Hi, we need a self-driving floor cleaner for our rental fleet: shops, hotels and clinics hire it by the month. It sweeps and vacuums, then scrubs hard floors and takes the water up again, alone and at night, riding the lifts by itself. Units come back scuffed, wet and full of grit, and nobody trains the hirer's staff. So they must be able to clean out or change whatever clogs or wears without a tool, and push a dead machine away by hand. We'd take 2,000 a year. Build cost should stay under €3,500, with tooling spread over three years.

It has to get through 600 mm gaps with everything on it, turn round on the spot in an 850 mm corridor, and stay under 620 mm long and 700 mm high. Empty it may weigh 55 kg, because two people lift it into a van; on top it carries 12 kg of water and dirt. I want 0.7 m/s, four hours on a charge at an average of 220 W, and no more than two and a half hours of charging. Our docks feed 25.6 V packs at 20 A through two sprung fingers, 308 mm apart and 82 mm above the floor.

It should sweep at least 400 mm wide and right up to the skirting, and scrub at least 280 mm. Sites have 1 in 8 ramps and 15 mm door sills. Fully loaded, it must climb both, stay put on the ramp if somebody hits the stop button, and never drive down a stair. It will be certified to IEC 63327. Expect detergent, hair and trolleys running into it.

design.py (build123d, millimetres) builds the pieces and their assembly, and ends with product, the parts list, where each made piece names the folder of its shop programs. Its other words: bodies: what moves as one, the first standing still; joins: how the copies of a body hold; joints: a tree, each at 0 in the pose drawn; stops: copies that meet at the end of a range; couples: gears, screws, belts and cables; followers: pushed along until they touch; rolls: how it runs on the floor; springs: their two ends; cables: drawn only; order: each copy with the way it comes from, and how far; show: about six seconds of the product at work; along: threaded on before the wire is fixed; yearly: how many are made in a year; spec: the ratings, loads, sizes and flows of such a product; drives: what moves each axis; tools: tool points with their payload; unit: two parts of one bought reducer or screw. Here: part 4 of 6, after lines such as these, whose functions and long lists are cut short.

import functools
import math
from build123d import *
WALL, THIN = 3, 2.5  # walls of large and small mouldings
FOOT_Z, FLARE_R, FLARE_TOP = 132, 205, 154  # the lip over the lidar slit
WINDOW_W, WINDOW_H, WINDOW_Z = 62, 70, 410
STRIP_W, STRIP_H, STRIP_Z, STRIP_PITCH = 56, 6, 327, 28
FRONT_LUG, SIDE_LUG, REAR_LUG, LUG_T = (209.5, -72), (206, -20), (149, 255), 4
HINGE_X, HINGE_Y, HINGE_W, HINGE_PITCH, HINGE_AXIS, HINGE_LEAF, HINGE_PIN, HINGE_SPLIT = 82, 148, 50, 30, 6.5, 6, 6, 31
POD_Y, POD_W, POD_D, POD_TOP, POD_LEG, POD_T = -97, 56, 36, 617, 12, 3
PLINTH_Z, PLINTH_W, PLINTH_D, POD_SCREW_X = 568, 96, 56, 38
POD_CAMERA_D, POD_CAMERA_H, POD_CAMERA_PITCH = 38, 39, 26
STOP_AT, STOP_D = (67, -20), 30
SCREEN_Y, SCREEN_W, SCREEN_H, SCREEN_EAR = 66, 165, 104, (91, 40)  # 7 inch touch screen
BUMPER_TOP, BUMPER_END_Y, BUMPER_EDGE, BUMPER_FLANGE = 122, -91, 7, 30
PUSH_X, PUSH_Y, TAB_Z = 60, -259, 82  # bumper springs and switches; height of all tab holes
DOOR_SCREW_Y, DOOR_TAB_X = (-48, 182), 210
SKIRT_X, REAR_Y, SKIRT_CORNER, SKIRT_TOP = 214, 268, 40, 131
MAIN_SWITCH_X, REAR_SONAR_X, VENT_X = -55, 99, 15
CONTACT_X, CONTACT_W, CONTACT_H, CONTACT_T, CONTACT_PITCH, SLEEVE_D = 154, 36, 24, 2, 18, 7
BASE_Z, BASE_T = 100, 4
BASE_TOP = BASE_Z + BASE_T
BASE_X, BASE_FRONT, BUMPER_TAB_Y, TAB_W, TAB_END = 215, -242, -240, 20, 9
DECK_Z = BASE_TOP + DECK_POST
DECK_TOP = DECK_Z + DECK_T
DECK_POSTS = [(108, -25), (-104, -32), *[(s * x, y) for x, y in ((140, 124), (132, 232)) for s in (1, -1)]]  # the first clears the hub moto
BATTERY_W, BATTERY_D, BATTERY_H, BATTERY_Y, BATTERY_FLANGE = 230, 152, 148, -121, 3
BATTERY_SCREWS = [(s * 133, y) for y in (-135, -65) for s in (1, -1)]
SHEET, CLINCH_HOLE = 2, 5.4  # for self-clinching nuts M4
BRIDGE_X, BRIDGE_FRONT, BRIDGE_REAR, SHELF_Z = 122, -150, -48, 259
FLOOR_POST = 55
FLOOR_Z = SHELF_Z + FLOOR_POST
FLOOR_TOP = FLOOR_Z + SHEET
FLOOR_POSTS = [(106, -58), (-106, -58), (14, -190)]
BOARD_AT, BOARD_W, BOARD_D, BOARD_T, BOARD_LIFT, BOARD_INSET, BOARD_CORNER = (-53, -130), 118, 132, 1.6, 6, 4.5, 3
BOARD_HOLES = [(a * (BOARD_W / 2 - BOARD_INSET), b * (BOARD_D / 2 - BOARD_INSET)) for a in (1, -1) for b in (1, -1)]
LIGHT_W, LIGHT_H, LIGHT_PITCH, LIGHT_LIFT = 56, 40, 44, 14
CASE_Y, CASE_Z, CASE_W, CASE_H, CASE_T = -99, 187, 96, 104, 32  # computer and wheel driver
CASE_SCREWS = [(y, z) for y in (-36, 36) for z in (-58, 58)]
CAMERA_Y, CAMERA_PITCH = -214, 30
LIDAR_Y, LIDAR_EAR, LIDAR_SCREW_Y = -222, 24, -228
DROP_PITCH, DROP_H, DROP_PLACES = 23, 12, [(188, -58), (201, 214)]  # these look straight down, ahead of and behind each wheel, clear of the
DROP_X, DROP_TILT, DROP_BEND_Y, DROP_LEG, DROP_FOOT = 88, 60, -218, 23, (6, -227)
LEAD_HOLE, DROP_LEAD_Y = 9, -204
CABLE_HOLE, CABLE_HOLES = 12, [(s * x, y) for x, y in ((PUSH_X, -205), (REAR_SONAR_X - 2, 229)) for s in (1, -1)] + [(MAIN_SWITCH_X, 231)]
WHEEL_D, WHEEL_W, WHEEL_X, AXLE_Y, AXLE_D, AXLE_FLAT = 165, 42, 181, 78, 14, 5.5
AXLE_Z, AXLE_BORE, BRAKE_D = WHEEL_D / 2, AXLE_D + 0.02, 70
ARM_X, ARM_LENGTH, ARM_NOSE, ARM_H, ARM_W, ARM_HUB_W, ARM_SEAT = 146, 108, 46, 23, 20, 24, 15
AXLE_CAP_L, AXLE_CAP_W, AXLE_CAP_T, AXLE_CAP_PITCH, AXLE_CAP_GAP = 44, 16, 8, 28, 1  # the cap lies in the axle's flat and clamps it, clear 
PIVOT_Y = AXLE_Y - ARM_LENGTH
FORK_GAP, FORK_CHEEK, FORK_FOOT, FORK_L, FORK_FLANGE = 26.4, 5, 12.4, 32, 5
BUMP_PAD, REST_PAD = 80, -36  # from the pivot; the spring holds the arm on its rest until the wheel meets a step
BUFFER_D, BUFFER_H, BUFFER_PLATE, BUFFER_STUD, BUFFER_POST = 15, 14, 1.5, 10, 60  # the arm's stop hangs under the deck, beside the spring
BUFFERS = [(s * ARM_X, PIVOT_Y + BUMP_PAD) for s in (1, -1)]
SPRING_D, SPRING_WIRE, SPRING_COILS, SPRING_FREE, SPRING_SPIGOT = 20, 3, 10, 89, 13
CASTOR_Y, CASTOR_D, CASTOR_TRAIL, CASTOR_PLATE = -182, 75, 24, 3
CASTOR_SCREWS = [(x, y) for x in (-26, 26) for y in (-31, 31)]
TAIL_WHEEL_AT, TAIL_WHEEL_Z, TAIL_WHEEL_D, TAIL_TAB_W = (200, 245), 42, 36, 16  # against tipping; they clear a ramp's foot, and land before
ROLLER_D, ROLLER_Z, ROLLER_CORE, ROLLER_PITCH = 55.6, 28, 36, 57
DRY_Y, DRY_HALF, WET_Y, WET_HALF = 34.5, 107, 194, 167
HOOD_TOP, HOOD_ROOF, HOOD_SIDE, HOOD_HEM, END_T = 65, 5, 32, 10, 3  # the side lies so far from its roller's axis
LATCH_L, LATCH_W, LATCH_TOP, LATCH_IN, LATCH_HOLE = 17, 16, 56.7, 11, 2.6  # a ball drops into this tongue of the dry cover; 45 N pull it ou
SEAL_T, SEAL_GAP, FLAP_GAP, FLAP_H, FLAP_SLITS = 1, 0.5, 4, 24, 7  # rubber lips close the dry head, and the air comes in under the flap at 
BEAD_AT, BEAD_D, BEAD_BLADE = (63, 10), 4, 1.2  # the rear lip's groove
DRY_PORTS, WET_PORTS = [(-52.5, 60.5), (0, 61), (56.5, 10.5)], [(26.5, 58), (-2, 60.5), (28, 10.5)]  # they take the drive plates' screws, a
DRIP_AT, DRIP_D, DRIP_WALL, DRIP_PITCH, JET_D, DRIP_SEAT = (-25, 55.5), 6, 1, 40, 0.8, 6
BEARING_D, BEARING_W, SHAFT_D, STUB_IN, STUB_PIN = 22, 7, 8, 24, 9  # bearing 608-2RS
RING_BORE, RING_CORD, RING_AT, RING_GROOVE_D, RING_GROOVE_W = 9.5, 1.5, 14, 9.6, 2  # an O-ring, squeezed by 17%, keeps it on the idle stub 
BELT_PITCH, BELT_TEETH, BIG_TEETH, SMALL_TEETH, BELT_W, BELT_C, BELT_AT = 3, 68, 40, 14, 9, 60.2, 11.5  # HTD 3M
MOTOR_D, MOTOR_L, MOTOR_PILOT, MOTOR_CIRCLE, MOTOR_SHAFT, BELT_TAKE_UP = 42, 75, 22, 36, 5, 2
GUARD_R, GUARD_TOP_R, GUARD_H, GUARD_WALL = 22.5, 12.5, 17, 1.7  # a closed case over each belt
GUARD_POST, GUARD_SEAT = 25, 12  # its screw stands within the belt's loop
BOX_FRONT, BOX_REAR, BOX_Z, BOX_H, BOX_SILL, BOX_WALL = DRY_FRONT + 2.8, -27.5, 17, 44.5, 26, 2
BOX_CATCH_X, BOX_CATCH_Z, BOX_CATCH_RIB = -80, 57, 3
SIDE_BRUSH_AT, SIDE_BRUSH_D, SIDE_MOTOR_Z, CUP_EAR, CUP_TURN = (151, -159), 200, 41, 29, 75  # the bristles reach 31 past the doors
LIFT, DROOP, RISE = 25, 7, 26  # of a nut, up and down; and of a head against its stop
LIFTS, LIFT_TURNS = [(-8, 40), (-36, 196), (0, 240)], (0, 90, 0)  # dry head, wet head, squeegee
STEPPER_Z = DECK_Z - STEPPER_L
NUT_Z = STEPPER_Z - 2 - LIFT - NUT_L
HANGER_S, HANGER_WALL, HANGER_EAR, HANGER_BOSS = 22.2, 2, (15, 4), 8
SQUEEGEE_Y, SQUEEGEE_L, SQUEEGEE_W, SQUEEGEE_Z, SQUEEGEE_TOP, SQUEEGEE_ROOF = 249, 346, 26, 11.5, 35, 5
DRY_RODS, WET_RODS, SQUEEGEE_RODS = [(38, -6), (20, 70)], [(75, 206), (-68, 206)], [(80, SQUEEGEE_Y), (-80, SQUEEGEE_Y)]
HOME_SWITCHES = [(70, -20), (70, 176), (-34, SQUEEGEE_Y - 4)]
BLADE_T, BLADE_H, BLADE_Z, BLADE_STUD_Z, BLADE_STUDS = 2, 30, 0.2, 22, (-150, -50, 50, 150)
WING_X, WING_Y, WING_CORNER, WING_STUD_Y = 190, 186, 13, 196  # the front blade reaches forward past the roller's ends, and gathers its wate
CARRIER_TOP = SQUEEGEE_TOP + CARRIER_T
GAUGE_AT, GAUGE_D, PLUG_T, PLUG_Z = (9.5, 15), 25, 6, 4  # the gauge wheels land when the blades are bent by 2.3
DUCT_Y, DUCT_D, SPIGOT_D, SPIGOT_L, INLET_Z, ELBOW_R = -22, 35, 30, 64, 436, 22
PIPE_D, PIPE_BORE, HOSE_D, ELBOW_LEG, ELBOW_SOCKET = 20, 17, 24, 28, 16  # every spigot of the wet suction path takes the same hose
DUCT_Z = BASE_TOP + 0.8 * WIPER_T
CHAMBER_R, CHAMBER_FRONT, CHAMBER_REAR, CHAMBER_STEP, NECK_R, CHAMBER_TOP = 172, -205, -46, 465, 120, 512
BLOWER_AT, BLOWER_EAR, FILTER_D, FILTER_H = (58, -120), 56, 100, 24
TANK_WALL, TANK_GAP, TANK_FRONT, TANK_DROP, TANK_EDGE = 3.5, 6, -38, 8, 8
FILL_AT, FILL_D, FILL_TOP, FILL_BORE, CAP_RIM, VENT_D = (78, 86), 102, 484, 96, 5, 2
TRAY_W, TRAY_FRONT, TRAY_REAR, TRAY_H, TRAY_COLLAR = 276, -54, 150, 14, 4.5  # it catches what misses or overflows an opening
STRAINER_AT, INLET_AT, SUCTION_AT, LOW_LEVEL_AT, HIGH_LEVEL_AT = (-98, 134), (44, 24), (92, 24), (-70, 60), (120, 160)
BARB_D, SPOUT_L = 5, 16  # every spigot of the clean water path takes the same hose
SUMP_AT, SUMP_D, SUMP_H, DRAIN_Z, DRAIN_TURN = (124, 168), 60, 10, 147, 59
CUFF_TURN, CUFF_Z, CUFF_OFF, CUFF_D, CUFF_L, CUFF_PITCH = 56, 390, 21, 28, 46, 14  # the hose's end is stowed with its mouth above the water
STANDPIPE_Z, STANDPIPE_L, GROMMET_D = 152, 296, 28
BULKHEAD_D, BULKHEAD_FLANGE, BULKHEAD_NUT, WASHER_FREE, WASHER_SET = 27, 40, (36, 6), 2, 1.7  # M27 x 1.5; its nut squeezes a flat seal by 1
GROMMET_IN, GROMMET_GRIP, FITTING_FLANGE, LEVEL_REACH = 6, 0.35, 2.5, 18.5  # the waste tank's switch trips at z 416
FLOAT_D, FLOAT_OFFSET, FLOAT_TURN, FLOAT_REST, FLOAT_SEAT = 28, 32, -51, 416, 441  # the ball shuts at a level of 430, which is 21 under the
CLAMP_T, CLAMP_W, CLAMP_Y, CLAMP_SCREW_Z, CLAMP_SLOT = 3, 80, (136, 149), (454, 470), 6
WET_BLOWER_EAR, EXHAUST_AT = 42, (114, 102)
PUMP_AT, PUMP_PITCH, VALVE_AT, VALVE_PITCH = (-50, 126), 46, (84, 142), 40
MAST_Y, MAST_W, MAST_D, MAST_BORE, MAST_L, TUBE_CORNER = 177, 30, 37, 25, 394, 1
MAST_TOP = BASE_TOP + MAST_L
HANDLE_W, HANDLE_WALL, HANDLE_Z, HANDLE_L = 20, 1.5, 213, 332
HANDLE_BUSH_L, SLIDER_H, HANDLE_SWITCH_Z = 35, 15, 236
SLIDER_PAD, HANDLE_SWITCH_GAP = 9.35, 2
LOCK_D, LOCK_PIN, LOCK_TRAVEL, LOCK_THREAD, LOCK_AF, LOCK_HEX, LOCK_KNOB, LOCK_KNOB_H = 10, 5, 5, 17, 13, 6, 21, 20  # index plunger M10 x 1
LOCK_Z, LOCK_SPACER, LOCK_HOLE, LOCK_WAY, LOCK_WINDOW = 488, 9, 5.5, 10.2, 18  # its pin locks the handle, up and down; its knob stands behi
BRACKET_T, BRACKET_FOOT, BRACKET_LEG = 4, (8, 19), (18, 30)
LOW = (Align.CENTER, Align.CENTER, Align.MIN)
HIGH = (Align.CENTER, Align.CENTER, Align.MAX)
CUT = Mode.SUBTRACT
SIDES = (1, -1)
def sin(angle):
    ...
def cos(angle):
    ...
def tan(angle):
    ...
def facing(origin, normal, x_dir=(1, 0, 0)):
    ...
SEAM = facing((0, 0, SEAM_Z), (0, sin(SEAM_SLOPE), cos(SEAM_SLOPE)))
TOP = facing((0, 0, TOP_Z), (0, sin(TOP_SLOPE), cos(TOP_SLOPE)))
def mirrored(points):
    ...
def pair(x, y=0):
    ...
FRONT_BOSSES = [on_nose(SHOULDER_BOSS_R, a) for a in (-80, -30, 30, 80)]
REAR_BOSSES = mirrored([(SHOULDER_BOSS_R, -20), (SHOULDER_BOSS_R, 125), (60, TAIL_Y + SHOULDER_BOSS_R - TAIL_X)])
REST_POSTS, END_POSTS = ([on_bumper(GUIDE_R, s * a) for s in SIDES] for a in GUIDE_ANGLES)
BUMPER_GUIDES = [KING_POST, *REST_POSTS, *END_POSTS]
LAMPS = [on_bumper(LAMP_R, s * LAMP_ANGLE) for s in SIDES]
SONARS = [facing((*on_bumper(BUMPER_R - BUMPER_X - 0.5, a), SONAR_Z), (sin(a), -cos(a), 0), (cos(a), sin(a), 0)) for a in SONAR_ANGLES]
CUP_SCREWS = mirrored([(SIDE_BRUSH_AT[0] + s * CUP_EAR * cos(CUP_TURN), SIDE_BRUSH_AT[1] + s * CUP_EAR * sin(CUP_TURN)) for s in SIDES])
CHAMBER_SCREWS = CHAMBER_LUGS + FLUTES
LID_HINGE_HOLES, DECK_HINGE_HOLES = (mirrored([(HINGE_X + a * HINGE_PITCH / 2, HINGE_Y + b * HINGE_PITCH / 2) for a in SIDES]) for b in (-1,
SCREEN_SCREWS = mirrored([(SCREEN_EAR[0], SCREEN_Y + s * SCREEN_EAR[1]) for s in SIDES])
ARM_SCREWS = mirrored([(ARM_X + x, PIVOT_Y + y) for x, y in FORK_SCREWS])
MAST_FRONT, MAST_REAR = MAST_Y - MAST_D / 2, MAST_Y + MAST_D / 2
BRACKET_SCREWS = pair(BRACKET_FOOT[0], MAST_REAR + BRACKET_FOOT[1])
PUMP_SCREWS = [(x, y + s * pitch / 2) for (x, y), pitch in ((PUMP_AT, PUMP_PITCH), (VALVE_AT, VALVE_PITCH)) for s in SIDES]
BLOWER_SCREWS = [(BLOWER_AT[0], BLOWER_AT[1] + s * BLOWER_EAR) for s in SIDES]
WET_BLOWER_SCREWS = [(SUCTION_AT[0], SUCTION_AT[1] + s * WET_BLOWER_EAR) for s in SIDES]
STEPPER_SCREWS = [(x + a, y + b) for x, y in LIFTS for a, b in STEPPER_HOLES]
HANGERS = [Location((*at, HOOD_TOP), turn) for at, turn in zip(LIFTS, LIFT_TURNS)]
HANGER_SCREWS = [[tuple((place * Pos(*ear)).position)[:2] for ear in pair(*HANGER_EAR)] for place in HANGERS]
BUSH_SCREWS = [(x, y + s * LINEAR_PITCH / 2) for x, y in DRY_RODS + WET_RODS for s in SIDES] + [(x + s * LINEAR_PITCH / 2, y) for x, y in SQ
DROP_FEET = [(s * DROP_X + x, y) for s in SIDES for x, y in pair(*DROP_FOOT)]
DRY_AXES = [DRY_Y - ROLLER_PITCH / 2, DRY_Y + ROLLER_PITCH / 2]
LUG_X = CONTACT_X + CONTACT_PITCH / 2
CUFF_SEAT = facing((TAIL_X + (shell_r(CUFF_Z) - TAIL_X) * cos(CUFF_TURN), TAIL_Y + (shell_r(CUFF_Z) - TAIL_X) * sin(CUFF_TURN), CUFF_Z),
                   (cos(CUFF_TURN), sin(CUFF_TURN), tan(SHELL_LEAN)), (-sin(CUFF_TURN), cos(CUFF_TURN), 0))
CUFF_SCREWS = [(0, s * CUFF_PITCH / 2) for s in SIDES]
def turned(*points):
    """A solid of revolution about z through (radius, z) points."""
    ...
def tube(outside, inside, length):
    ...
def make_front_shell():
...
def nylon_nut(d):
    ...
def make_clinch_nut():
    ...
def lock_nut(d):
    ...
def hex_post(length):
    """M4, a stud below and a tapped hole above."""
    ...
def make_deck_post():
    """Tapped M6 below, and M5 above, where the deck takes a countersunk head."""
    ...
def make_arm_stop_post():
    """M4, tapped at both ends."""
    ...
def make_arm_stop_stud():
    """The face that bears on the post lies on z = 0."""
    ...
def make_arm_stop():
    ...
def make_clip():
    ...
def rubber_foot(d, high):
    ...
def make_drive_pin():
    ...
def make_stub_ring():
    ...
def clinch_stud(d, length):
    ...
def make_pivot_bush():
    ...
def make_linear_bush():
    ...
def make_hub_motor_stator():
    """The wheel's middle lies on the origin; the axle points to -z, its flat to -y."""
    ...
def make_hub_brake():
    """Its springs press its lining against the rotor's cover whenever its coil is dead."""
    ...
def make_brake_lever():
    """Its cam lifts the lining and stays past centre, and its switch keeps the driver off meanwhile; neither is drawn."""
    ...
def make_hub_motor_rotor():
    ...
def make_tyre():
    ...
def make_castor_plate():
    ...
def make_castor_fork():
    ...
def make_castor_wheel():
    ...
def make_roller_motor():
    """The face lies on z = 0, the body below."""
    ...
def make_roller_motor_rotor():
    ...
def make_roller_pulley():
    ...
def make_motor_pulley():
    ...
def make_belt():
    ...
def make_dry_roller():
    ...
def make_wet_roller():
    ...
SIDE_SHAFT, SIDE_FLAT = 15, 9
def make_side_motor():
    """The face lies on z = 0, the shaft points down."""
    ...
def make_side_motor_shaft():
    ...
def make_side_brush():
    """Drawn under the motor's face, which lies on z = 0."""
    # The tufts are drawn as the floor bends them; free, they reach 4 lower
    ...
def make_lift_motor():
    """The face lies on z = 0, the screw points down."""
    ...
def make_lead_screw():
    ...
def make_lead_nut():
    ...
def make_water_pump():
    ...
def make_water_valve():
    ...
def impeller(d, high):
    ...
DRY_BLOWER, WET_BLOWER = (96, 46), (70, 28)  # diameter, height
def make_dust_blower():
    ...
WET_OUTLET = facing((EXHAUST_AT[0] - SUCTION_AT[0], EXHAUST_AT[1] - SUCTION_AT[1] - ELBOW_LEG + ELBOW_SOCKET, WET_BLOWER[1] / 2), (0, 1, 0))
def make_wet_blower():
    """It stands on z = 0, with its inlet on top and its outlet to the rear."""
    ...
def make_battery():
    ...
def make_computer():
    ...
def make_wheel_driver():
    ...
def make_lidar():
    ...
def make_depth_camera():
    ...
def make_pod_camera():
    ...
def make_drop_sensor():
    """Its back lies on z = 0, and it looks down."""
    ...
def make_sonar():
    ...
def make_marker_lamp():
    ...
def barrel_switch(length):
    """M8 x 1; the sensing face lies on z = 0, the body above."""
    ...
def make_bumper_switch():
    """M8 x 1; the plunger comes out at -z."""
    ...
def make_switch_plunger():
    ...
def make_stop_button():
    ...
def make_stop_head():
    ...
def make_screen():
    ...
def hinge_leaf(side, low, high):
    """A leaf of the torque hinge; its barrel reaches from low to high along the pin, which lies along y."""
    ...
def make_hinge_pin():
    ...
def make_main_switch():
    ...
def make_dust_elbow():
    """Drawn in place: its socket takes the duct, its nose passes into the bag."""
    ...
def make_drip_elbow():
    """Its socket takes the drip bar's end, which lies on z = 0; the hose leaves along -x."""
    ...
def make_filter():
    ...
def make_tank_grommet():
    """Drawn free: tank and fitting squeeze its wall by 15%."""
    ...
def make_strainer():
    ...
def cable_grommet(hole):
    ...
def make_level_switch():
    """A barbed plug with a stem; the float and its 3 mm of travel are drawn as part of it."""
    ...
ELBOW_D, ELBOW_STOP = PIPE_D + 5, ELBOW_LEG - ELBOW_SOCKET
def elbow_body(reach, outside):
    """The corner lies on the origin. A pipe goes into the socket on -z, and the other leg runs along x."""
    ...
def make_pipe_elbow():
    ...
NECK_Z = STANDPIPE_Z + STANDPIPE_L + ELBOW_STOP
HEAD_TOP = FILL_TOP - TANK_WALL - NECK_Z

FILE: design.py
def pipe_head(reach, outside):
    """An elbow with a boss on top, which is tapped M4."""
    with BuildPart() as head:
        add([elbow_body(reach, outside), turned((2, ELBOW_D / 2), (5, ELBOW_D / 2), (5, HEAD_TOP), (2, HEAD_TOP))])
    return head.part


def make_inlet_elbow():
    return pipe_head(SPOUT_L, PIPE_D)


def make_float_cage():
    """A goose neck whose mouth looks down into a cage; the mesh sleeve that keeps spray out isn't drawn."""
    r, seat, foot = FLOAT_D / 2 + 1.5, FLOAT_SEAT - NECK_Z, FLOAT_REST - FLOAT_D / 2 - NECK_Z
    with BuildPart() as cage:
        add(pipe_head(FLOAT_OFFSET, PIPE_D + 2))
        with Locations((FLOAT_OFFSET, 0)):
            add(turned((0, foot - 2), (r + 2, foot - 2), (r + 2, seat + 2), (ELBOW_D / 2, seat + 4), (ELBOW_D / 2, ELBOW_D / 2), (0, ELBOW_D / 2)))
            add(turned((0, foot), (r, foot), (r, seat), (PIPE_BORE / 2, seat), (PIPE_BORE / 2, -10), (9, -10), (9, 10), (0, 10)), mode=CUT)
            with Locations((0, 0, foot)):
                with PolarLocations(r, 4, 45):
                    Box(10, 14, seat - foot - 4, align=LOW, mode=CUT)
        with Locations(Plane.YZ):
            Cylinder(PIPE_BORE / 2, FLOAT_OFFSET, align=LOW, mode=CUT)
    return cage.part


def make_float_ball():
    with BuildPart() as ball:
        Sphere(FLOAT_D / 2)
    return ball.part


BULKHEAD_L = WASHER_SET + TANK_WALL + BULKHEAD_NUT[1] + 2


def bulkhead_stem(bore):
    """The face that presses the seal lies on z = 0, and the thread points to +z."""
    r, flange = BULKHEAD_D / 2, BULKHEAD_FLANGE / 2
    return turned((bore / 2, -3), (flange, -3), (flange, 0), (r, 0), (r, BULKHEAD_L - 0.8), (r - 0.8, BULKHEAD_L), (bore / 2, BULKHEAD_L))


@functools.cache
def make_pipe_bulkhead():
    """The collet and the O-ring that grip the pipe are drawn as part of it."""
    bore = PIPE_D - 0.06
    with BuildPart() as bulkhead:
        add([bulkhead_stem(bore), Pos(0, 0, -19) * hexagon(30, 16, bore)])
    return bulkhead.part


DRAIN_DROP = DECK_TOP - SUMP_H - WASHER_SET - DRAIN_Z


def make_drain_elbow():
    """Its hose tail points along x."""
    with BuildPart() as elbow:
        add(bulkhead_stem(PIPE_BORE))
        Cylinder(ELBOW_D / 2, DRAIN_DROP + ELBOW_D / 2, align=HIGH)
        with Locations(Plane.YZ.shift_origin((0, 0, -DRAIN_DROP))):
            Cylinder(PIPE_D / 2, ELBOW_LEG, align=LOW)
            Cylinder(PIPE_BORE / 2, ELBOW_LEG, align=LOW, mode=CUT)
        Cylinder(PIPE_BORE / 2 + 0.5, DRAIN_DROP + 10, align=HIGH, mode=CUT)
    return elbow.part


CUFF_CLIP_H, CUFF_THREAD, CUFF_TAIL = 24, 14, 18


def make_cuff_clip():
    """Its foot lies on z = 0, and the cuff drops in along y; the hose passes through its gap."""
    with BuildPart() as clip:
        with BuildSketch(Plane.XZ):
            Rectangle(12, CUFF_OFF - CUFF_D / 2 + 1, align=(Align.CENTER, Align.MIN))
            with Locations((0, CUFF_OFF)):
                Circle(CUFF_D / 2 + 2.5)
                Circle(CUFF_D / 2 - 0.02, mode=CUT)
                Rectangle(HOSE_D - 1, CUFF_D, align=(Align.CENTER, Align.MIN), mode=CUT)
        extrude(amount=CUFF_CLIP_H / 2, both=True)
        with Locations(*CUFF_SCREWS):
            Cylinder(1.5, 6.2, align=LOW, mode=CUT)
    return clip.part


def make_drain_cuff():
    """Its collar lies on the clip, on z = 0."""
    r, bore, top = CUFF_D / 2, PIPE_BORE / 2, CUFF_L - CUFF_CLIP_H
    tail = -CUFF_CLIP_H - CUFF_TAIL
    return turned((bore, tail), (PIPE_D / 2, tail), (PIPE_D / 2, -CUFF_CLIP_H), (r - 1, -CUFF_CLIP_H), (r, 2 - CUFF_CLIP_H), (r, 0), (r + 3, 0), (r + 3, 4), (r, 4), (r, top), (bore, top))


def make_drain_cap():
    """Its seal lies on the cuff's mouth, on z = 0, and is drawn as part of it."""
    r = CUFF_D / 2
    with BuildPart() as cap:
        add(turned((0, 0), (r, 0), (r, -CUFF_THREAD), (r + 3, -CUFF_THREAD), (r + 3, 3), (r + 2, 4), (0, 4)))
        with PolarLocations(r + 3, 12):
            Cylinder(1, 3 * CUFF_THREAD, mode=CUT)
    return cap.part


def make_handle_lock():
    """The hexagon's underside lies on z = 0."""
    r, bore = LOCK_D / 2, LOCK_PIN / 2 + 0.03
    with BuildPart() as body:
        add([hexagon(LOCK_AF, LOCK_HEX, 2 * bore), turned((bore, -LOCK_THREAD), (r - 0.6, -LOCK_THREAD), (r, 0.6 - LOCK_THREAD), (r, 0), (bore, 0))])
    return body.part


def make_lock_pin():
    pin, tip, low, r = LOCK_PIN / 2, -LOCK_THREAD - LOCK_TRAVEL, LOCK_HEX + 0.3, LOCK_KNOB / 2
    with BuildPart() as plunger:
        with BuildSketch(Plane.XZ):
            with BuildLine():
                neck = RadiusArc((0.62 * r, low), (r, low + 0.6 * LOCK_KNOB_H), LOCK_KNOB_H)
                crown = RadiusArc((r, low + 0.75 * LOCK_KNOB_H), (0, low + LOCK_KNOB_H), -LOCK_KNOB / 1.5)
                Line(neck @ 1, crown @ 0)
                Polyline(crown @ 1, (0, tip), (pin - 0.4, tip), (pin, tip + 0.4), (pin, low), neck @ 0)
            make_face()
        revolve(axis=Axis.Z)
    return plunger.part


@functools.cache
def make_tube_insert():
    with BuildPart() as insert:
        Box(HANDLE_W - 2 * HANDLE_WALL, HANDLE_W - 2 * HANDLE_WALL, 16, align=HIGH)
        Cylinder(3, 40, mode=CUT)
    return insert.part


@functools.cache
def make_detent():
    return turned((0, 14), (3, 14), (3, 0), (1.78, 0), (1.78, 6), (0, 6))


@functools.cache
def make_detent_ball():
    with BuildPart() as ball:
        with Locations((0, 0, 0.75)):
            Sphere(1.75)
    return ball.part


# Places. A screw's place has z out of its head.

UP, DOWN, FORE, AFT, RIGHT, LEFT = (0, 0, 1), (0, 0, -1), (0, -1, 0), (0, 1, 0), (1, 0, 0), (-1, 0, 0)
FLIP = Rot(180, 0, 0)


def aim(at, way):
    return Plane(origin=at, z_dir=way).location


def outward(side, x, y, z):
    """On one side of the robot, with z pointing outward and y up."""
    return facing((side * x, y, z), (side, 0, 0), (0, side, 0)).location


def over(points, z):
    return [Pos(x, y, z) for x, y in points]


def under(points, z):
    return [Pos(x, y, z) * FLIP for x, y in points]


def within(frames, places):
    return [frame * place for frame in frames for place in places]


FORKS = [Pos(s * ARM_X, PIVOT_Y, AXLE_Z) * Rot(0, 0, 90 - 90 * s) for s in SIDES]
ARMS = [outward(1, s * ARM_X, PIVOT_Y, AXLE_Z) for s in SIDES]
PIVOT_PINS = [outward(-s, -ARM_X - FORK_GAP / 2 - FORK_CHEEK, PIVOT_Y, AXLE_Z) for s in SIDES]
WHEELS = [outward(s, WHEEL_X, AXLE_Y, AXLE_Z) for s in SIDES]
CASTOR = Pos(0, CASTOR_Y, BASE_Z)
CASES = [outward(s, BRIDGE_X, CASE_Y, CASE_Z) for s in SIDES]
CONTROL_BOARD = Pos(*BOARD_AT, SHELF_Z + BOARD_LIFT)
UPRIGHT = Plane.XZ.offset(-CAMERA_Y).location
DROP_BRACKETS = over(pair(DROP_X), 0)
DROP_SENSORS = within(DROP_BRACKETS, [DROP_SEAT.location]) + over(mirrored(DROP_PLACES), BASE_Z)
TAIL_WHEELS = [outward(s, *TAIL_WHEEL_AT, TAIL_WHEEL_Z) for s in SIDES]
AXLE_CAPS = under(pair(ARM_X, AXLE_Y), AXLE_Z - AXLE_FLAT - AXLE_CAP_T)
BUMPER_SWITCHES = [aim((s * PUSH_X, BUMPER_TAB_Y, TAB_Z), AFT) for s in SIDES]
DOOR_WELLS = [outward(s, DOOR_TAB_X + THIN, y, TAB_Z) for s in SIDES for y in DOOR_SCREW_Y]

# Each roller and each head: its place along the robot, and half its hood's length. All are driven on the left and opened on the right.
ROLLERS = [*[(y, DRY_HALF) for y in DRY_AXES], (WET_Y, WET_HALF)]
HEADS = [(DRY_Y, DRY_HALF), (WET_Y, WET_HALF)]
ROLLER_MIDDLES = [outward(-1, 0, y, ROLLER_Z) for y, half in ROLLERS]
DRIVE_ENDS, IDLE_ENDS = ([outward(s, half - BEARING_W, y, ROLLER_Z) for y, half in ROLLERS] for s in (-1, 1))
ROLLER_MOTORS = [outward(-1, half, y, ROLLER_Z + BELT_C) for y, half in ROLLERS]
BELTS = [outward(-1, half + BELT_AT, y, ROLLER_Z) * Rot(0, 0, 90) for y, half in ROLLERS]
ROLLER_PULLEYS = within(BELTS, [Rot(0, 0, 180)])  # the set screws are reached from below
END_PLATES, END_COVERS = ([outward(s, half, y, ROLLER_Z) for y, half in HEADS] for s in (-1, 1))
PLATE_SCREWS = [plate * at for plate, ports in zip(END_PLATES, (DRY_PORTS, WET_PORTS)) for at in over(on_end(-1, ports), END_T)]
COVER_SCREW = END_COVERS[1] * Pos(*on_end(1, WET_PORTS)[0], END_T)
BELT_CASES = [outward(-1, half + END_T, y, ROLLER_Z) for y, half in ROLLERS]
END_LIPS = [outward(1, x, DRY_Y, 0) for x in (-DRY_HALF, DRY_HALF - SEAL_T)]
BOX_FLAP = facing((0, BOX_REAR - (BOX_Z + BOX_H - FLAP_GAP) * tan(1), FLAP_GAP), (0, cos(1), -sin(1)), LEFT).location
DRIP_BAR = facing((-WET_HALF - DRIP_SEAT, WET_Y + DRIP_AT[0], DRIP_AT[1]), RIGHT, (0, -DRIP_AT[0], ROLLER_Z - DRIP_AT[1])).location
DRIP_ELBOW = facing((DRIP_BAR * Pos(0, 0, DRIP_L)).position, RIGHT, DOWN).location
SIDE_MOTORS = [Pos(s * SIDE_BRUSH_AT[0], SIDE_BRUSH_AT[1], SIDE_MOTOR_Z) * Rot(0, 0, s * CUP_TURN) for s in SIDES]
CHANNEL_TOP = SQUEEGEE_TOP - SQUEEGEE_ROOF
HOME_L, HOME_GAP, WASHER_T = 50, 2, 0.8
HOME_PLACES = [Pos(*at, z + LIFT + HOME_GAP) for at, z in zip(HOME_SWITCHES, (HOOD_TOP, HOOD_TOP, CARRIER_TOP))]
BLADE_WALLS = [aim((x, SQUEEGEE_Y + s * (SQUEEGEE_W / 2 - THIN), BLADE_STUD_Z), (0, s, 0)) for s in (-1, 1) for x in BLADE_STUDS]
WING_STUDS = [outward(s, WING_X, WING_STUD_Y, BLADE_STUD_Z) for s in SIDES]
SQUEEGEE_STUDS = [(x, SQUEEGEE_Y + y) for x, y in CARRIER_STUDS]
GAUGES = [outward(s, SQUEEGEE_L / 2 + WASHER_T, SQUEEGEE_Y + GAUGE_AT[0], GAUGE_AT[1]) for s in SIDES]


def across(y, z):
    """On the squeegee, with z pointing forward."""
    return facing((0, SQUEEGEE_Y + y, z), FORE).location


WET_BLOWER_PLACE = Pos(*SUCTION_AT, BASE_TOP)
DUST_BLOWER_PLACE = Pos(*BLOWER_AT, FLOOR_Z)
GROMMETS = [place.location for place in (floor_hole(*STRAINER_AT), floor_hole(*LOW_LEVEL_AT), WASTE_HOLES[3][0])]
LEVEL_SWITCHES = within(GROMMETS[1:], [Pos(0, 0, FITTING_FLANGE)])
BULKHEADS = [*under([INLET_AT, SUCTION_AT], DECK_TOP + TANK_WALL + WASHER_SET), Location((*SUMP_AT, DECK_TOP - SUMP_H - WASHER_SET), DRAIN_TURN)]
PIPE_ELBOWS = [facing((*INLET_AT, STANDPIPE_Z - ELBOW_STOP), DOWN, AFT).location,  # takes the squeegee's hose
               facing((*EXHAUST_AT, BASE_TOP + WET_OUTLET.origin.Z), AFT, DOWN).location]  # leads the moist air out under the base plate
INLET_ELBOW = Location((*INLET_AT, NECK_Z), 90)  # it throws the water to the rear, away from the float
FLOAT_CAGE = Location((*SUCTION_AT, NECK_Z), FLOAT_TURN)
FLOAT_BALL = FLOAT_CAGE * Pos(FLOAT_OFFSET, 0, FLOAT_REST - NECK_Z)
CUFF = CUFF_SEAT.location * Pos(0, CUFF_CLIP_H / 2, CUFF_OFF) * Rot(-90, 0, 0)
DRAIN_CAP = CUFF * Pos(0, 0, CUFF_L - CUFF_CLIP_H)
REAR_SONARS = within([REAR_FACE.location], over(pair(REAR_SONAR_X), 0))
INNER_STUDS, OUTER_STUDS = ([facing((s * x, REAR_Y - THIN - WASHER_T, TAB_Z), FORE, UP).location for s in SIDES] for x in (LUG_X - CONTACT_PITCH, LUG_X))
LUGS = within(OUTER_STUDS, [Pos(0, 0, 3.2)])  # each lies between two nuts, so that no plastic carries its contact pressure
CLINCH_NUTS = [*within(CASES, under(CASE_SCREWS, -SHEET)), *under(FLOOR_POSTS, SHELF_Z - SHEET), *under(CHAMBER_SCREWS, FLOOR_Z), *over(BLOWER_SCREWS, FLOOR_TOP)]
HANDLE_SWITCH = aim((0, MAST_Y + HANDLE_W / 2 + HANDLE_SWITCH_GAP, HANDLE_SWITCH_Z), AFT)
HANDLE_TOP = HANDLE_Z + HANDLE_L
HANDLE_LOCK = aim((0, MAST_REAR + LOCK_SPACER, LOCK_Z), AFT)
BOX_DETENT, COVER_DETENT = aim((BOX_CATCH_X, BOX_FRONT - 0.1, BOX_CATCH_Z), FORE), Pos(DRY_HALF - LATCH_IN, DRY_Y, LATCH_TOP + 0.35)
LID = TOP.location
HINGES = [LID * Pos(x, y) * Rot(0, 0, -90) for x, y in pair(HINGE_X, HINGE_Y)]
STOP = LID * Pos(*STOP_AT)

if __name__ == "__main__":
    assembly = Compound(children=[
        Location() * make_base_plate(),  # Base plate-1
        *[place * cable_grommet(CABLE_HOLE) for place in over(CABLE_HOLES, BASE_TOP)],  # Cable grommet
        *[place * cable_grommet(LEAD_HOLE) for place in over(pair(DROP_X, DROP_LEAD_Y), BASE_TOP)],  # Lead grommet
        *[place * make_deck_post() for place in over(DECK_POSTS, BASE_TOP)],  # Deck post
        *[place * cap_screw(6, 16) for place in under(DECK_POSTS, BASE_Z)],  # Deck post screw
        Location() * make_tank_deck(),  # Tank deck-1
        *[place * sunk_screw(5, 12) for place in over(DECK_POSTS, DECK_TOP)],  # Deck screw
        Pos(0, BATTERY_Y, BASE_TOP) * make_battery(),  # Battery-1
        Location() * make_battery_bridge(),  # Battery bridge-1
        *[place * cap_screw(4, 10) for place in over(BATTERY_SCREWS, BASE_TOP + BATTERY_FLANGE + SHEET)],  # Battery screw
        *[place * make_clinch_nut() for place in CLINCH_NUTS],  # Clinch nut
        CASES[0] * make_computer(),  # Computer-1
        CASES[1] * make_wheel_driver(),  # Wheel driver-1
        *[place * button_screw(4, 8) for place in within(CASES, over(CASE_SCREWS, SHEET))],  # Case screw
        CONTROL_BOARD * make_control_board(),  # Control board-1
        *[place * tube(4.2, 3, BOARD_LIFT + SHEET) for place in within([CONTROL_BOARD], over(BOARD_HOLES, -BOARD_LIFT - SHEET))],  # Board standoff
        *[place * button_screw(3, 6) for place in within([CONTROL_BOARD], over(BOARD_HOLES, BOARD_T))],  # Board screw
        Pos(0, LIDAR_Y, BASE_TOP) * make_lidar(),  # Lidar-1
        *[place * button_screw(3, 8) for place in over(pair(LIDAR_EAR, LIDAR_SCREW_Y), BASE_TOP + 4)],  # Lidar screw
        *[place * make_drop_bracket() for place in DROP_BRACKETS],  # Drop bracket
        *[place * button_screw(3, 6) for place in under(DROP_FEET, BASE_Z - SHEET)],  # Drop bracket screw
        *[place * make_drop_sensor() for place in DROP_SENSORS],  # Drop sensor
        *[place * button_screw(3, 8) for place in within(DROP_SENSORS, under([(0, s * DROP_PITCH / 2) for s in SIDES], -4))],  # Drop sensor screw

        *[place * make_arm_fork() for place in FORKS],  # Arm fork
        *[place * cap_screw(4, 10) for place in under(ARM_SCREWS, BASE_Z - FORK_FLANGE)],  # Fork screw
        *[place * make_arm_stop_post() for place in under(BUFFERS, DECK_Z)],  # Arm stop post
        *[place * sunk_screw(4, 12) for place in over(BUFFERS, DECK_TOP)],  # Arm stop screw
        *[place * make_arm_stop_stud() for place in under(BUFFERS, DECK_Z - BUFFER_POST)],  # Arm stop stud
        *[place * make_arm_stop() for place in under(BUFFERS, DECK_Z - BUFFER_POST)],  # Arm stop
        *[place * rubber_foot(16, 6) for place in over(pair(ARM_X, PIVOT_Y + REST_PAD), BASE_Z)],  # Arm rest
        *[place * make_swing_arm() for place in ARMS],  # Swing arm
        *[place * make_pivot_bush() for place in within(ARMS, [Pos(0, 0, ARM_HUB_W / 2), FLIP * Pos(0, 0, ARM_HUB_W / 2)])],  # Pivot bush
        *[place * make_pivot_pin() for place in PIVOT_PINS],  # Pivot pin
        *[place * Pos(0, 0, PIN_GRIP) * Rot(0, 0, 90) * make_clip() for place in PIVOT_PINS],  # Pivot clip
        *[place * make_hub_motor_stator() for place in WHEELS],  # Hub motor stator
        *[place * make_hub_brake() for place in WHEELS],  # Hub brake
        *[place * make_brake_lever() for place in WHEELS],  # Brake lever
        *[place * make_hub_motor_rotor() for place in WHEELS],  # Hub motor rotor
        *[place * make_tyre() for place in WHEELS],  # Tyre
        *[place * make_axle_cap() for place in AXLE_CAPS],  # Axle cap
        *[place * sunk_screw(6, 20) for place in within(AXLE_CAPS, over([(0, s * AXLE_CAP_PITCH / 2) for s in SIDES], 0))],  # Axle cap screw
        *[place * make_wheel_spring() for place in over(pair(ARM_X, AXLE_Y), AXLE_Z + ARM_SEAT)],  # Wheel spring
        *[place * tube(SPRING_SPIGOT, 5, 12) for place in under(SPRING_SEATS, DECK_Z)],  # Spring spigot
        *[place * sunk_screw(5, 12) for place in over(SPRING_SEATS, DECK_TOP)],  # Spigot screw
        CASTOR * make_castor_plate(),  # Castor plate-1
        CASTOR * make_castor_fork(),  # Castor fork-1
        outward(1, 0, CASTOR_Y + CASTOR_TRAIL, CASTOR_D / 2) * make_castor_wheel(),  # Castor wheel-1
        *[CASTOR * place * clinch_stud(6, 16) for place in under(CASTOR_SCREWS, BASE_T)],  # Castor stud
        *[CASTOR * place * nylon_nut(6) for place in under(CASTOR_SCREWS, -CASTOR_PLATE)],  # Castor nut
        *[place * plain_wheel(TAIL_WHEEL_D, 8, 12) for place in TAIL_WHEELS],  # Tail wheel
        *[place * shoulder_screw(8, 12, 6) for place in TAIL_WHEELS],  # Tail wheel screw
        *[place * FLIP * Pos(0, 0, BASE_T) * nylon_nut(6) for place in TAIL_WHEELS],  # Tail wheel nut

        Pos(0, DRY_Y, 0) * make_dry_hood(),  # Dry hood-1
        Pos(0, WET_Y, 0) * make_wet_hood(),  # Wet hood-1
        END_PLATES[0] * make_dry_drive_plate(),  # Dry drive plate-1
        END_COVERS[0] * make_dry_end_cover(),  # Dry end cover-1
        END_PLATES[1] * make_wet_drive_plate(),  # Wet drive plate-1
        END_COVERS[1] * make_wet_end_cover(),  # Wet end cover-1
        *[place * button_screw(4, 12) for place in PLATE_SCREWS],  # End plate screw
        COVER_SCREW * make_thumb_screw(),  # End cover screw-1
        Pos(0, DRY_Y + BEAD_AT[0], BEAD_AT[1]) * make_rear_lip(),  # Rear lip-1
        *[place * make_end_lip() for place in END_LIPS],  # End lip
        *[place * make_dry_roller() for place in ROLLER_MIDDLES[:2]],  # Dry roller
        ROLLER_MIDDLES[2] * make_wet_roller(),  # Wet roller-1
        *[place * make_drive_stub() for place in DRIVE_ENDS],  # Drive stub
        *[place * make_idle_stub() for place in IDLE_ENDS],  # Idle stub
        *[place * aim((-10, 0, -STUB_PIN), RIGHT) * make_drive_pin() for place in DRIVE_ENDS],  # Drive pin
        *[place * Pos(0, 0, -RING_AT) * make_stub_ring() for place in IDLE_ENDS],  # Stub ring
        *[place * bearing_ring(12.5, SHAFT_D) for place in DRIVE_ENDS + IDLE_ENDS],  # Bearing inner ring
        *[place * bearing_ring(BEARING_D, 12.5) for place in DRIVE_ENDS + IDLE_ENDS],  # Bearing outer ring
        *[place * make_roller_motor() for place in ROLLER_MOTORS],  # Roller motor
        *[place * make_roller_motor_rotor() for place in ROLLER_MOTORS],  # Roller motor rotor
        *[place * button_screw(3, 8) for place in within(ROLLER_MOTORS, over(MOTOR_HOLES, END_T))],  # Roller motor screw
        *[place * make_roller_pulley() for place in ROLLER_PULLEYS],  # Roller pulley
        *[place * aim((SHAFT_D / 2 + 12, 0, 0), RIGHT) * set_screw(4, 12) for place in ROLLER_PULLEYS],  # Pulley set screw
        *[place * Pos(BELT_C, 0) * make_motor_pulley() for place in BELTS],  # Motor pulley

        *[place * aim((BELT_C + MOTOR_SHAFT / 2 + 2.5, 0, 0), RIGHT) * set_screw(3, 2.5) for place in BELTS],  # Motor set screw
        *[place * make_belt() for place in BELTS],  # Belt
        *[place * make_belt_case() for place in BELT_CASES],  # Belt case
        *[place * Pos(0, GUARD_POST, GUARD_SEAT + GUARD_WALL) * tapping_screw(3.5, 13) for place in BELT_CASES],  # Guard screw
        DRIP_BAR * make_drip_bar(),  # Drip bar-1
        DRIP_ELBOW * make_drip_elbow(),  # Drip elbow-1
        Pos(0, DUCT_Y, BOX_ROOF) * make_dust_spigot(),  # Dust spigot-1
        Pos(0, BOX_MID, BOX_Z) * make_debris_box(),  # Debris box-1
        BOX_FLAP * make_box_flap(),  # Box flap-1
        BOX_DETENT * make_detent(),  # Detent-1
        BOX_DETENT * make_detent_ball(),  # Detent ball-1
        COVER_DETENT * make_detent(),  # Cover detent-1
        COVER_DETENT * make_detent_ball(),  # Cover detent ball-1
        *[Pos(0, DRY_Y) * mouth.location * lock_nut(6) for mouth, depth in DRY_CATCHES],  # Detent nut

        *[place * Pos(0, 0, -WALL) * make_side_brush_cup() for place in SIDE_MOTORS],  # Side brush cup
        *[place * button_screw(4, 8) for place in under(CUP_SCREWS, BASE_Z - WALL)],  # Cup screw
        *[place * make_side_motor() for place in SIDE_MOTORS],  # Side motor
        *[place * make_side_motor_shaft() for place in SIDE_MOTORS],  # Side motor shaft
        *[place * button_screw(3, 8) for place in within(SIDE_MOTORS, under(CUP_HOLES, -WALL))],  # Side motor screw
        *[place * make_side_brush() for place in SIDE_MOTORS],  # Side brush
        *[place * Pos(0, 0, -SIDE_SHAFT - 3) * FLIP * make_side_brush_screw() for place in SIDE_MOTORS],  # Side brush screw

        *[place * make_lift_motor() for place in over(LIFTS, STEPPER_Z)],  # Lift motor
        *[place * make_lead_screw() for place in over(LIFTS, STEPPER_Z)],  # Lead screw
        *[place * make_lead_nut() for place in over(LIFTS, NUT_Z)],  # Lead nut
        *[place * sunk_screw(3, 10) for place in over(STEPPER_SCREWS, DECK_TOP)],  # Lift motor screw
        *[place * tube(11, 3.7, WASHER_T) for place in under(LIFTS, NUT_Z - DROOP)],  # Stop washer
        *[place * button_screw(3, 6) for place in under(LIFTS, NUT_Z - DROOP - WASHER_T)],  # Stop washer screw
        *[place * make_hanger() for place in HANGERS],  # Hanger
        *[place * turned((2, 0), (2, -6), (2.5, -6), (2.5, 0)) for place in within(HANGERS, under(pair(*HANGER_EAR), 0))],  # Hanger insert
        *[place * make_head_spring() for place in HANGERS],  # Head spring
        *[place * sunk_screw(4, 12) for place in under(HANGER_SCREWS[0] + HANGER_SCREWS[1], ROOF_Z)],  # Hanger screw
        *[place * Rot(0, 0, 90) * make_linear_bush() for place in over(DRY_RODS + WET_RODS, BASE_TOP)],  # Linear bush
        *[place * make_squeegee_guide() for place in over(SQUEEGEE_RODS, BASE_TOP)],  # Squeegee guide
        *[place * button_screw(4, 8) for place in over(BUSH_SCREWS[:8], BASE_TOP + 4) + over(BUSH_SCREWS[8:], BASE_TOP + WALL)],  # Bush screw
        *[place * make_guide_rod() for place in over(DRY_RODS + WET_RODS + SQUEEGEE_RODS, HOOD_TOP)],  # Guide rod
        *[place * sunk_screw(5, 12) for place in under(DRY_RODS + WET_RODS, ROOF_Z)],  # Head rod screw
        *[place * barrel_switch(HOME_L) for place in HOME_PLACES],  # Home switch

        Pos(0, SQUEEGEE_Y, 0) * make_squeegee_body(),  # Squeegee body-1
        across(-SQUEEGEE_W / 2, BLADE_Z) * make_front_blade(),  # Front blade-1
        across(SQUEEGEE_W / 2 + BLADE_T, BLADE_Z) * make_rear_blade(),  # Rear blade-1
        across(SHEET - STRIP_FACE, BLADE_STUD_Z) * make_wing_strip(),  # Wing strip-1
        across(STRIP_FACE, BLADE_STUD_Z) * make_blade_strip(),  # Blade strip-1
        *[place * clinch_stud(4, 10) for place in BLADE_WALLS],  # Blade stud
        *[place * clinch_stud(4, 8) for place in WING_STUDS],  # Wing stud
        *[place * Pos(0, 0, BLADE_T + SHEET) * knurled(0.5, 4) for place in within(BLADE_WALLS, [Pos(0, 0, THIN)]) + WING_STUDS],  # Blade nut
        *[facing((x, SQUEEGEE_Y, PLUG_Z), RIGHT, AFT).location * make_squeegee_plug() for x in (SQUEEGEE_L / 2 - PLUG_T, -SQUEEGEE_L / 2)],  # Squeegee plug
        *[place * plain_wheel(GAUGE_D, 5, 10) for place in GAUGES],  # Gauge wheel
        *[place * Pos(0, 0, -WASHER_T) * tube(9, 4.3, WASHER_T) for place in GAUGES],  # Gauge washer
        *[place * shoulder_screw(5, 10, 4) for place in GAUGES],  # Gauge screw
        Pos(0, SQUEEGEE_Y, 0) * make_squeegee_carrier(),  # Squeegee carrier-1
        *[place * clinch_stud(4, 20) for place in over(SQUEEGEE_STUDS, CHANNEL_TOP)],  # Squeegee stud
        *[place * knurled(5.2, 4, 4) for place in over(SQUEEGEE_STUDS, CARRIER_TOP)],  # Squeegee nut
        Pos(INLET_AT[0], SQUEEGEE_Y, SQUEEGEE_TOP) * make_squeegee_outlet(),  # Squeegee outlet-1
        *[place * make_rod_spacer() for place in over(SQUEEGEE_RODS, CARRIER_TOP)],  # Rod spacer
        Pos(LIFTS[2][0], LIFTS[2][1] + HANGER_EAR[1] - RISER_HOLES[0][1], CARRIER_TOP) * make_riser(),  # Riser-1
        *[place * sunk_screw(5, 40) for place in under(SQUEEGEE_RODS, SQUEEGEE_TOP)],  # Squeegee rod screw
        *[place * sunk_screw(4, 35) for place in under(HANGER_SCREWS[2], SQUEEGEE_TOP)],  # Riser screw

        Pos(0, DUCT_Y, BASE_TOP) * make_duct_wiper(),  # Duct wiper-1
        Pos(0, DUCT_Y, DUCT_Z) * make_dust_duct(),  # Dust duct-1
        Location() * make_dust_elbow(),  # Dust elbow-1
        *[place * hex_post(FLOOR_POST) for place in over(FLOOR_POSTS, SHELF_Z)],  # Floor post
        Location() * make_chamber_floor(),  # Chamber floor-1
        *[place * button_screw(4, 8) for place in over(FLOOR_POSTS, FLOOR_TOP)],  # Floor screw
        DUST_BLOWER_PLACE * make_dust_blower(),  # Dust blower-1
        DUST_BLOWER_PLACE * impeller(*DRY_BLOWER),  # Dust impeller-1
        *[place * button_screw(4, 8) for place in under(BLOWER_SCREWS, FLOOR_Z - 4)],  # Dust blower screw
        Pos(*BLOWER_AT, FLOOR_TOP) * make_filter(),  # Filter-1
        Pos(0, 0, FLOOR_TOP) * make_chamber_gasket(),  # Chamber gasket-1
        Location() * make_dust_chamber(),  # Dust chamber-1
        *[place * tube(9, 4.3, WASHER_T) for place in over(CHAMBER_SCREWS, CHAMBER_Z + WALL)],  # Chamber washer
        *[place * button_screw(4, 10) for place in over(CHAMBER_SCREWS, CHAMBER_Z + WALL + WASHER_T)],  # Chamber screw
        Location() * make_dust_bag(),  # Dust bag-1
        Pos(0, 0, CHAMBER_TOP) * make_chamber_cover(),  # Chamber cover-1
        Pos(0, 0, CHAMBER_TOP + SEAL_Z) * make_cover_seal(),  # Cover seal-1
        UPRIGHT * Pos(0, WINDOW_Z) * make_depth_camera(),  # Depth camera-1
        *[UPRIGHT * place * button_screw(3, 8) for place in under(pair(CAMERA_PITCH / 2, WINDOW_Z), -SHEET)],  # Depth camera screw
        UPRIGHT * Pos(0, STRIP_Z, LIGHT_LIFT) * make_light_board(),  # Light board-1
        *[UPRIGHT * place * tube(4.2, 3, LIGHT_LIFT + SHEET) for place in over(pair(LIGHT_PITCH / 2, STRIP_Z), -SHEET)],  # Light standoff
        *[UPRIGHT * place * button_screw(3, 6) for place in over(pair(LIGHT_PITCH / 2, STRIP_Z), LIGHT_LIFT + BOARD_T)],  # Light screw

        Location() * make_clean_tank(),  # Clean tank-1
        Location() * make_waste_tank(),  # Waste tank-1
        Pos(0, 0, FILL_TOP) * make_spill_tray(),  # Spill tray-1
        *[place * make_tank_cap() for place in over(mirrored([FILL_AT]), FILL_TOP + TRAY_COLLAR)],  # Tank cap
        *[place * make_tank_grommet() for place in GROMMETS],  # Tank grommet
        GROMMETS[0] * Pos(0, 0, FITTING_FLANGE) * make_strainer(),  # Strainer-1
        *[place * make_level_switch() for place in LEVEL_SWITCHES],  # Level switch
        *[place * make_standpipe() for place in over([INLET_AT, SUCTION_AT], STANDPIPE_Z)],  # Standpipe
        *[place * make_pipe_bulkhead() for place in BULKHEADS[:2]],  # Pipe bulkhead
        BULKHEADS[2] * make_drain_elbow(),  # Drain elbow-1
        *[place * Pos(0, 0, (WASHER_SET - WASHER_FREE) / 2) * tube(BULKHEAD_FLANGE - 1, BULKHEAD_D, WASHER_FREE) for place in BULKHEADS],  # Bulkhead seal
        *[place * Pos(0, 0, WASHER_SET + TANK_WALL) * hexagon(*BULKHEAD_NUT, BULKHEAD_D) for place in BULKHEADS],  # Bulkhead nut
        *[place * make_pipe_elbow() for place in PIPE_ELBOWS],  # Pipe elbow
        INLET_ELBOW * make_inlet_elbow(),  # Inlet elbow-1
        FLOAT_CAGE * make_float_cage(),  # Float cage-1
        FLOAT_BALL * make_float_ball(),  # Float ball-1
        *[place * sunk_screw(4, 10) for place in over([INLET_AT, SUCTION_AT], FILL_TOP)],  # Dome screw
        CUFF_SEAT.location * make_cuff_clip(),  # Cuff clip-1
        *[CUFF_SEAT.location * place * button_screw(3, 8) for place in under(CUFF_SCREWS, -WALL - 0.03)],  # Cuff clip screw
        CUFF * make_drain_cuff(),  # Drain cuff-1
        DRAIN_CAP * make_drain_cap(),  # Drain cap-1
        Location() * make_tank_clamp(),  # Tank clamp-1
        *[aim((0, MAST_FRONT - CLAMP_T, z), FORE) * button_screw(4, 8) for z in CLAMP_SCREW_Z],  # Clamp screw
        WET_BLOWER_PLACE * make_wet_blower(),  # Wet blower-1
        WET_BLOWER_PLACE * Pos(0, 0, WET_BLOWER[1]) * impeller(*WET_BLOWER),  # Wet impeller-1
        *[place * button_screw(4, 8) for place in over(WET_BLOWER_SCREWS, BASE_TOP + 4)],  # Wet blower screw
        Pos(*PUMP_AT, BASE_TOP) * make_water_pump(),  # Water pump-1
        Pos(*VALVE_AT, BASE_TOP) * make_water_valve(),  # Water valve-1
        *[place * button_screw(4, 8) for place in over(PUMP_SCREWS, BASE_TOP + 4)],  # Pump screw

        Pos(0, MAST_Y, BASE_TOP) * make_handle_mast(),  # Handle mast-1
        *[Pos(0, MAST_REAR, z) * make_mast_bracket() for z in (BASE_TOP, DECK_TOP)],  # Mast bracket
        *[place * button_screw(4, 8) for z in (BASE_TOP, DECK_TOP) for place in over(BRACKET_SCREWS, z + BRACKET_T)],  # Bracket foot screw
        *[aim((0, MAST_REAR + BRACKET_T, z + dz), AFT) * button_screw(4, 16) for z in (BASE_TOP, DECK_TOP) for dz in BRACKET_LEG],  # Bracket leg screw
        Pos(0, MAST_Y, MAST_TOP) * make_handle_bush(),  # Handle bush-1
        Pos(0, MAST_Y, HANDLE_Z) * make_handle_tube(),  # Handle tube-1
        Pos(0, MAST_Y, HANDLE_Z - WALL) * make_handle_slider(),  # Handle slider-1
        Pos(0, MAST_Y, HANDLE_TOP) * make_handle_grip(),  # Handle grip-1
        *[place * make_tube_insert() for place in (Pos(0, MAST_Y, HANDLE_Z) * FLIP, Pos(0, MAST_Y, HANDLE_TOP))],  # Tube insert
        *[place * button_screw(6, 12) for place in (Pos(0, MAST_Y, HANDLE_Z - WALL) * FLIP, Pos(0, MAST_Y, HANDLE_TOP + WALL))],  # Handle screw
        HANDLE_LOCK * make_handle_lock(),  # Handle lock-1
        HANDLE_LOCK * make_lock_pin(),  # Lock pin-1
        HANDLE_LOCK * FLIP * tube(14, LOCK_WAY, LOCK_SPACER),  # Lock spacer-1
        HANDLE_SWITCH * barrel_switch(30),  # Handle switch-1
        *[place * lock_nut(8) for place in [*over(HOME_SWITCHES[:2], BASE_TOP), *under(HOME_SWITCHES[2:], BASE_Z), aim((0, MAST_REAR, HANDLE_SWITCH_Z), AFT)]],  # Switch nut

        Location() * make_bumper(),  # Bumper-1
        Location() * make_bumper_lip(),  # Bumper lip-1
        *[place * make_sonar() for place in [*(place.location for place in SONARS), *REAR_SONARS]],  # Sonar
        *[place * make_marker_lamp() for place in over(LAMPS, BUMPER_TOP)],  # Marker lamp
        *[place * tube(11, 3.7, WASHER_T) for place in under(BUMPER_GUIDES[:3], BASE_Z - 0.3)],  # Guide washer
        *[place * tube(16, 4.3, 1.2) for place in under(END_POSTS, BASE_Z - 0.3)],  # End post washer
        *[place * tapping_screw(3.5, 13) for place in under(BUMPER_GUIDES[:3], BASE_Z - 1.1) + under(END_POSTS, BASE_Z - 1.5)],  # Guide screw
        *[place * make_bumper_switch() for place in BUMPER_SWITCHES],  # Bumper switch
        *[place * make_switch_plunger() for place in BUMPER_SWITCHES],  # Switch plunger
        *[place * FLIP * make_bumper_spring() for place in BUMPER_SWITCHES],  # Bumper spring

        Location() * make_front_shell(),  # Front shell-1
        Location() * make_rear_shell(),  # Rear shell-1
        SEAM.location * make_shoulder(),  # Shoulder-1
        Location() * make_window(),  # Window-1
        Location() * make_light_lens(),  # Light lens-1
        *[SEAM.location * place * tapping_screw(3.5, 13) for place in under(FRONT_BOSSES + REAR_BOSSES, -WALL)],  # Shoulder screw
        *[place * hex_post(FOOT_Z - BASE_TOP) for place in over(mirrored([FRONT_LUG]), BASE_TOP)],  # Shell post
        *[place * button_screw(4, 8) for place in over(mirrored([FRONT_LUG]), FOOT_Z + LUG_T) + over(mirrored([SIDE_LUG, REAR_LUG]), BASE_TOP + LUG_T)],  # Shell screw
        Location() * make_right_door(),  # Right door-1
        Location() * make_left_door(),  # Left door-1
        *[place * button_screw(4, 8) for place in DOOR_WELLS],  # Door screw
        Location() * make_rear_skirt(),  # Rear skirt-1
        *[place * Pos(0, 0, THIN) * button_screw(4, 8) for place in SKIRT_SCREWS],  # Skirt screw
        SWITCH_SEAT * make_main_switch(),  # Main switch-1
        *[REAR_FACE.location * Pos(s * CONTACT_X, 0) * make_charging_contact() for s in SIDES],  # Charging contact
        *[aim((x, REAR_Y + CONTACT_T, TAB_Z), FORE) * clinch_stud(4, 18) for x in CONTACT_STUDS],  # Contact stud
        *[aim((x, REAR_Y, TAB_Z), FORE) * tube(SLEEVE_D, 4.2, THIN) for x in CONTACT_STUDS],  # Contact sleeve
        *[place * Pos(0, 0, -WASHER_T) * tube(9, 4.3, WASHER_T) for place in INNER_STUDS + OUTER_STUDS],  # Contact washer
        *[place * hexagon(7, 3.2, 4) for place in OUTER_STUDS],  # Lug seat nut
        *[place * make_ring_terminal_terminal() for place in LUGS],  # Lug
        *[place * make_ring_terminal_sleeve() for place in LUGS],  # Lug sleeve
        *[place * nylon_nut(4) for place in INNER_STUDS + within(LUGS, [Pos(0, 0, 1)])],  # Contact nut

        LID * make_lid(),  # Lid-1
        *[place * hinge_leaf(-1, -HINGE_W / 2, HINGE_SPLIT - HINGE_W / 2) for place in HINGES],  # Fixed leaf
        *[place * hinge_leaf(1, HINGE_SPLIT - HINGE_W / 2 + 0.2, HINGE_W / 2) for place in HINGES],  # Moving leaf
        *[place * make_hinge_pin() for place in HINGES],  # Hinge pin
        *[LID * place * sunk_screw(5, 16) for place in over(LID_HINGE_HOLES + DECK_HINGE_HOLES, HINGE_LEAF + 0.3)],  # Hinge screw
        *[LID * place * nylon_nut(5) for place in under(LID_HINGE_HOLES + DECK_HINGE_HOLES, -WALL)],  # Hinge nut
        LID * Pos(0, SCREEN_Y) * make_screen(),  # Screen-1
        *[LID * place * tapping_screw(3.5, 9.5) for place in under(SCREEN_SCREWS, -WALL - 9.5)],  # Screen screw
        STOP * make_stop_button(),  # Stop button-1
        STOP * make_stop_head(),  # Stop head-1
        STOP * Pos(0, 0, -WALL) * FLIP * hexagon(27, 6, 22),  # Stop button nut-1
        Pos(0, POD_Y, PLINTH_Z) * make_pod_frame(),  # Pod frame-1
        Pos(0, POD_Y, PLINTH_Z) * make_pod_camera(),  # Pod camera-1
        *[place * button_screw(3, 6) for place in under(pair(POD_SCREW_X, POD_Y) + pair(POD_CAMERA_PITCH / 2, POD_Y), PLINTH_Z - WALL)],  # Pod screw
    ])


# The product


def copies(name, *numbers):
    """Name-1 to Name-n for one number, Name-a to Name-b for two."""
    first, last = (1, *numbers)[-2:]
    return [f"{name}-{k}" for k in range(first, last + 1)]


def made(name, material, finish, threads=()):
    piece = {"folder": name.lower().replace(" ", "_"), "material": material, "finish": finish}
    return {name: piece | ({"threads": list(threads)} if threads else {})}


def bought(name, sold_as, material, finish, grams, threads=(), **more):
    piece = {"bought": sold_as, "material": material, "finish": finish, "grams": grams, **more}
    return {name: piece | ({"threads": list(threads)} if threads else {})}


def standard(sold_as, *names, finish=None):
    return {name: {"bought": sold_as} | ({"finish": finish} if finish else {}) for name in names}


def locked(sold_as, *names, finish=None):
    """Screws with a dry patch on the thread; a liquid lock would crack the mouldings."""
    return standard(f"{sold_as} with thread lock, nylon patch", *names, finish=finish)


def stainless(sold_as, *names):
    """Locked screws for the wet zone."""
    return locked(f"{sold_as} A2", *names, finish=STEEL)


PITCHES = {3: 0.5, 4: 0.7, 5: 0.8, 6: 1, 8: 1.25}


def tapped(d, points, start, end, pitch=None, male=False):
    return [{"male": male, "d": d, "pitch": pitch or PITCHES[d], "from": [x, y, start], "to": [x, y, end]} for x, y in points]


def threaded(d, start, end, pitch=None):
    return tapped(d, [(0, 0)], start, end, pitch, True)


def along(d, mouth, depth):
    return {"male": False, "d": d, "pitch": PITCHES[d], "from": list(mouth.origin), "to": list(mouth.offset(-depth).origin)}


def stud(name, length):
    return bought(name, f"self-clinching stud M4 x {length}, A2", "stainless steel 304", STEEL, round(0.1 * length, 1), threaded(4, 2, length))


def post(name, length):
    return bought(name, f"male-female hexagon standoff M4 x {length} + 5, 8 across flats, steel", "mild steel", "zinc steel", round(0.42 * length, 1),
                  threaded(4, 0, -5) + tapped(4, [(0, 0)], length, length - 12))


SHELL_PAINT, BLACK, RUBBER, STEEL, ALUMINIUM = "#262b3a paint", "black plastic", "black rubber", "stainless steel", "anodised aluminium"
FOAM = "black foam"  # closed-cell EPDM
HUB_MOTOR = "brushless hub motor 24 V 150 W, 165 mm, with tyre, Hall sensors, encoder and spring-applied brake 6 N m with hand release"
FLOAT_VALVE = "float shut-off with goose neck and mounting boss M4, for pipe 20"
DRAIN_CUFF = "drain hose cuff with screw cap and EPDM seal, hose tail 20"
BUFFER = f"polyurethane buffer {BUFFER_D} x {BUFFER_H}, 85 Shore A, stud M4 x {BUFFER_STUD} with nylon patch"
BEARING = "ball bearing 608-2RS, 8 x 22 x 7, stainless, rubber seals on both sides"
CASTOR_UNIT = "low swivel castor on a plate, 75 mm polyurethane wheel, trail 24, 75 kg"
ROLLER_MOTOR = "brushless motor 24 V 50 W, 42 mm, with built-in driver"
SIDE_MOTOR = "gear motor 24 V 10 W, 30 to 1"
LIFT_MOTOR = "lead screw stepper motor NEMA 14, Tr8 x 2, 1 A, rear mounting, square nut"
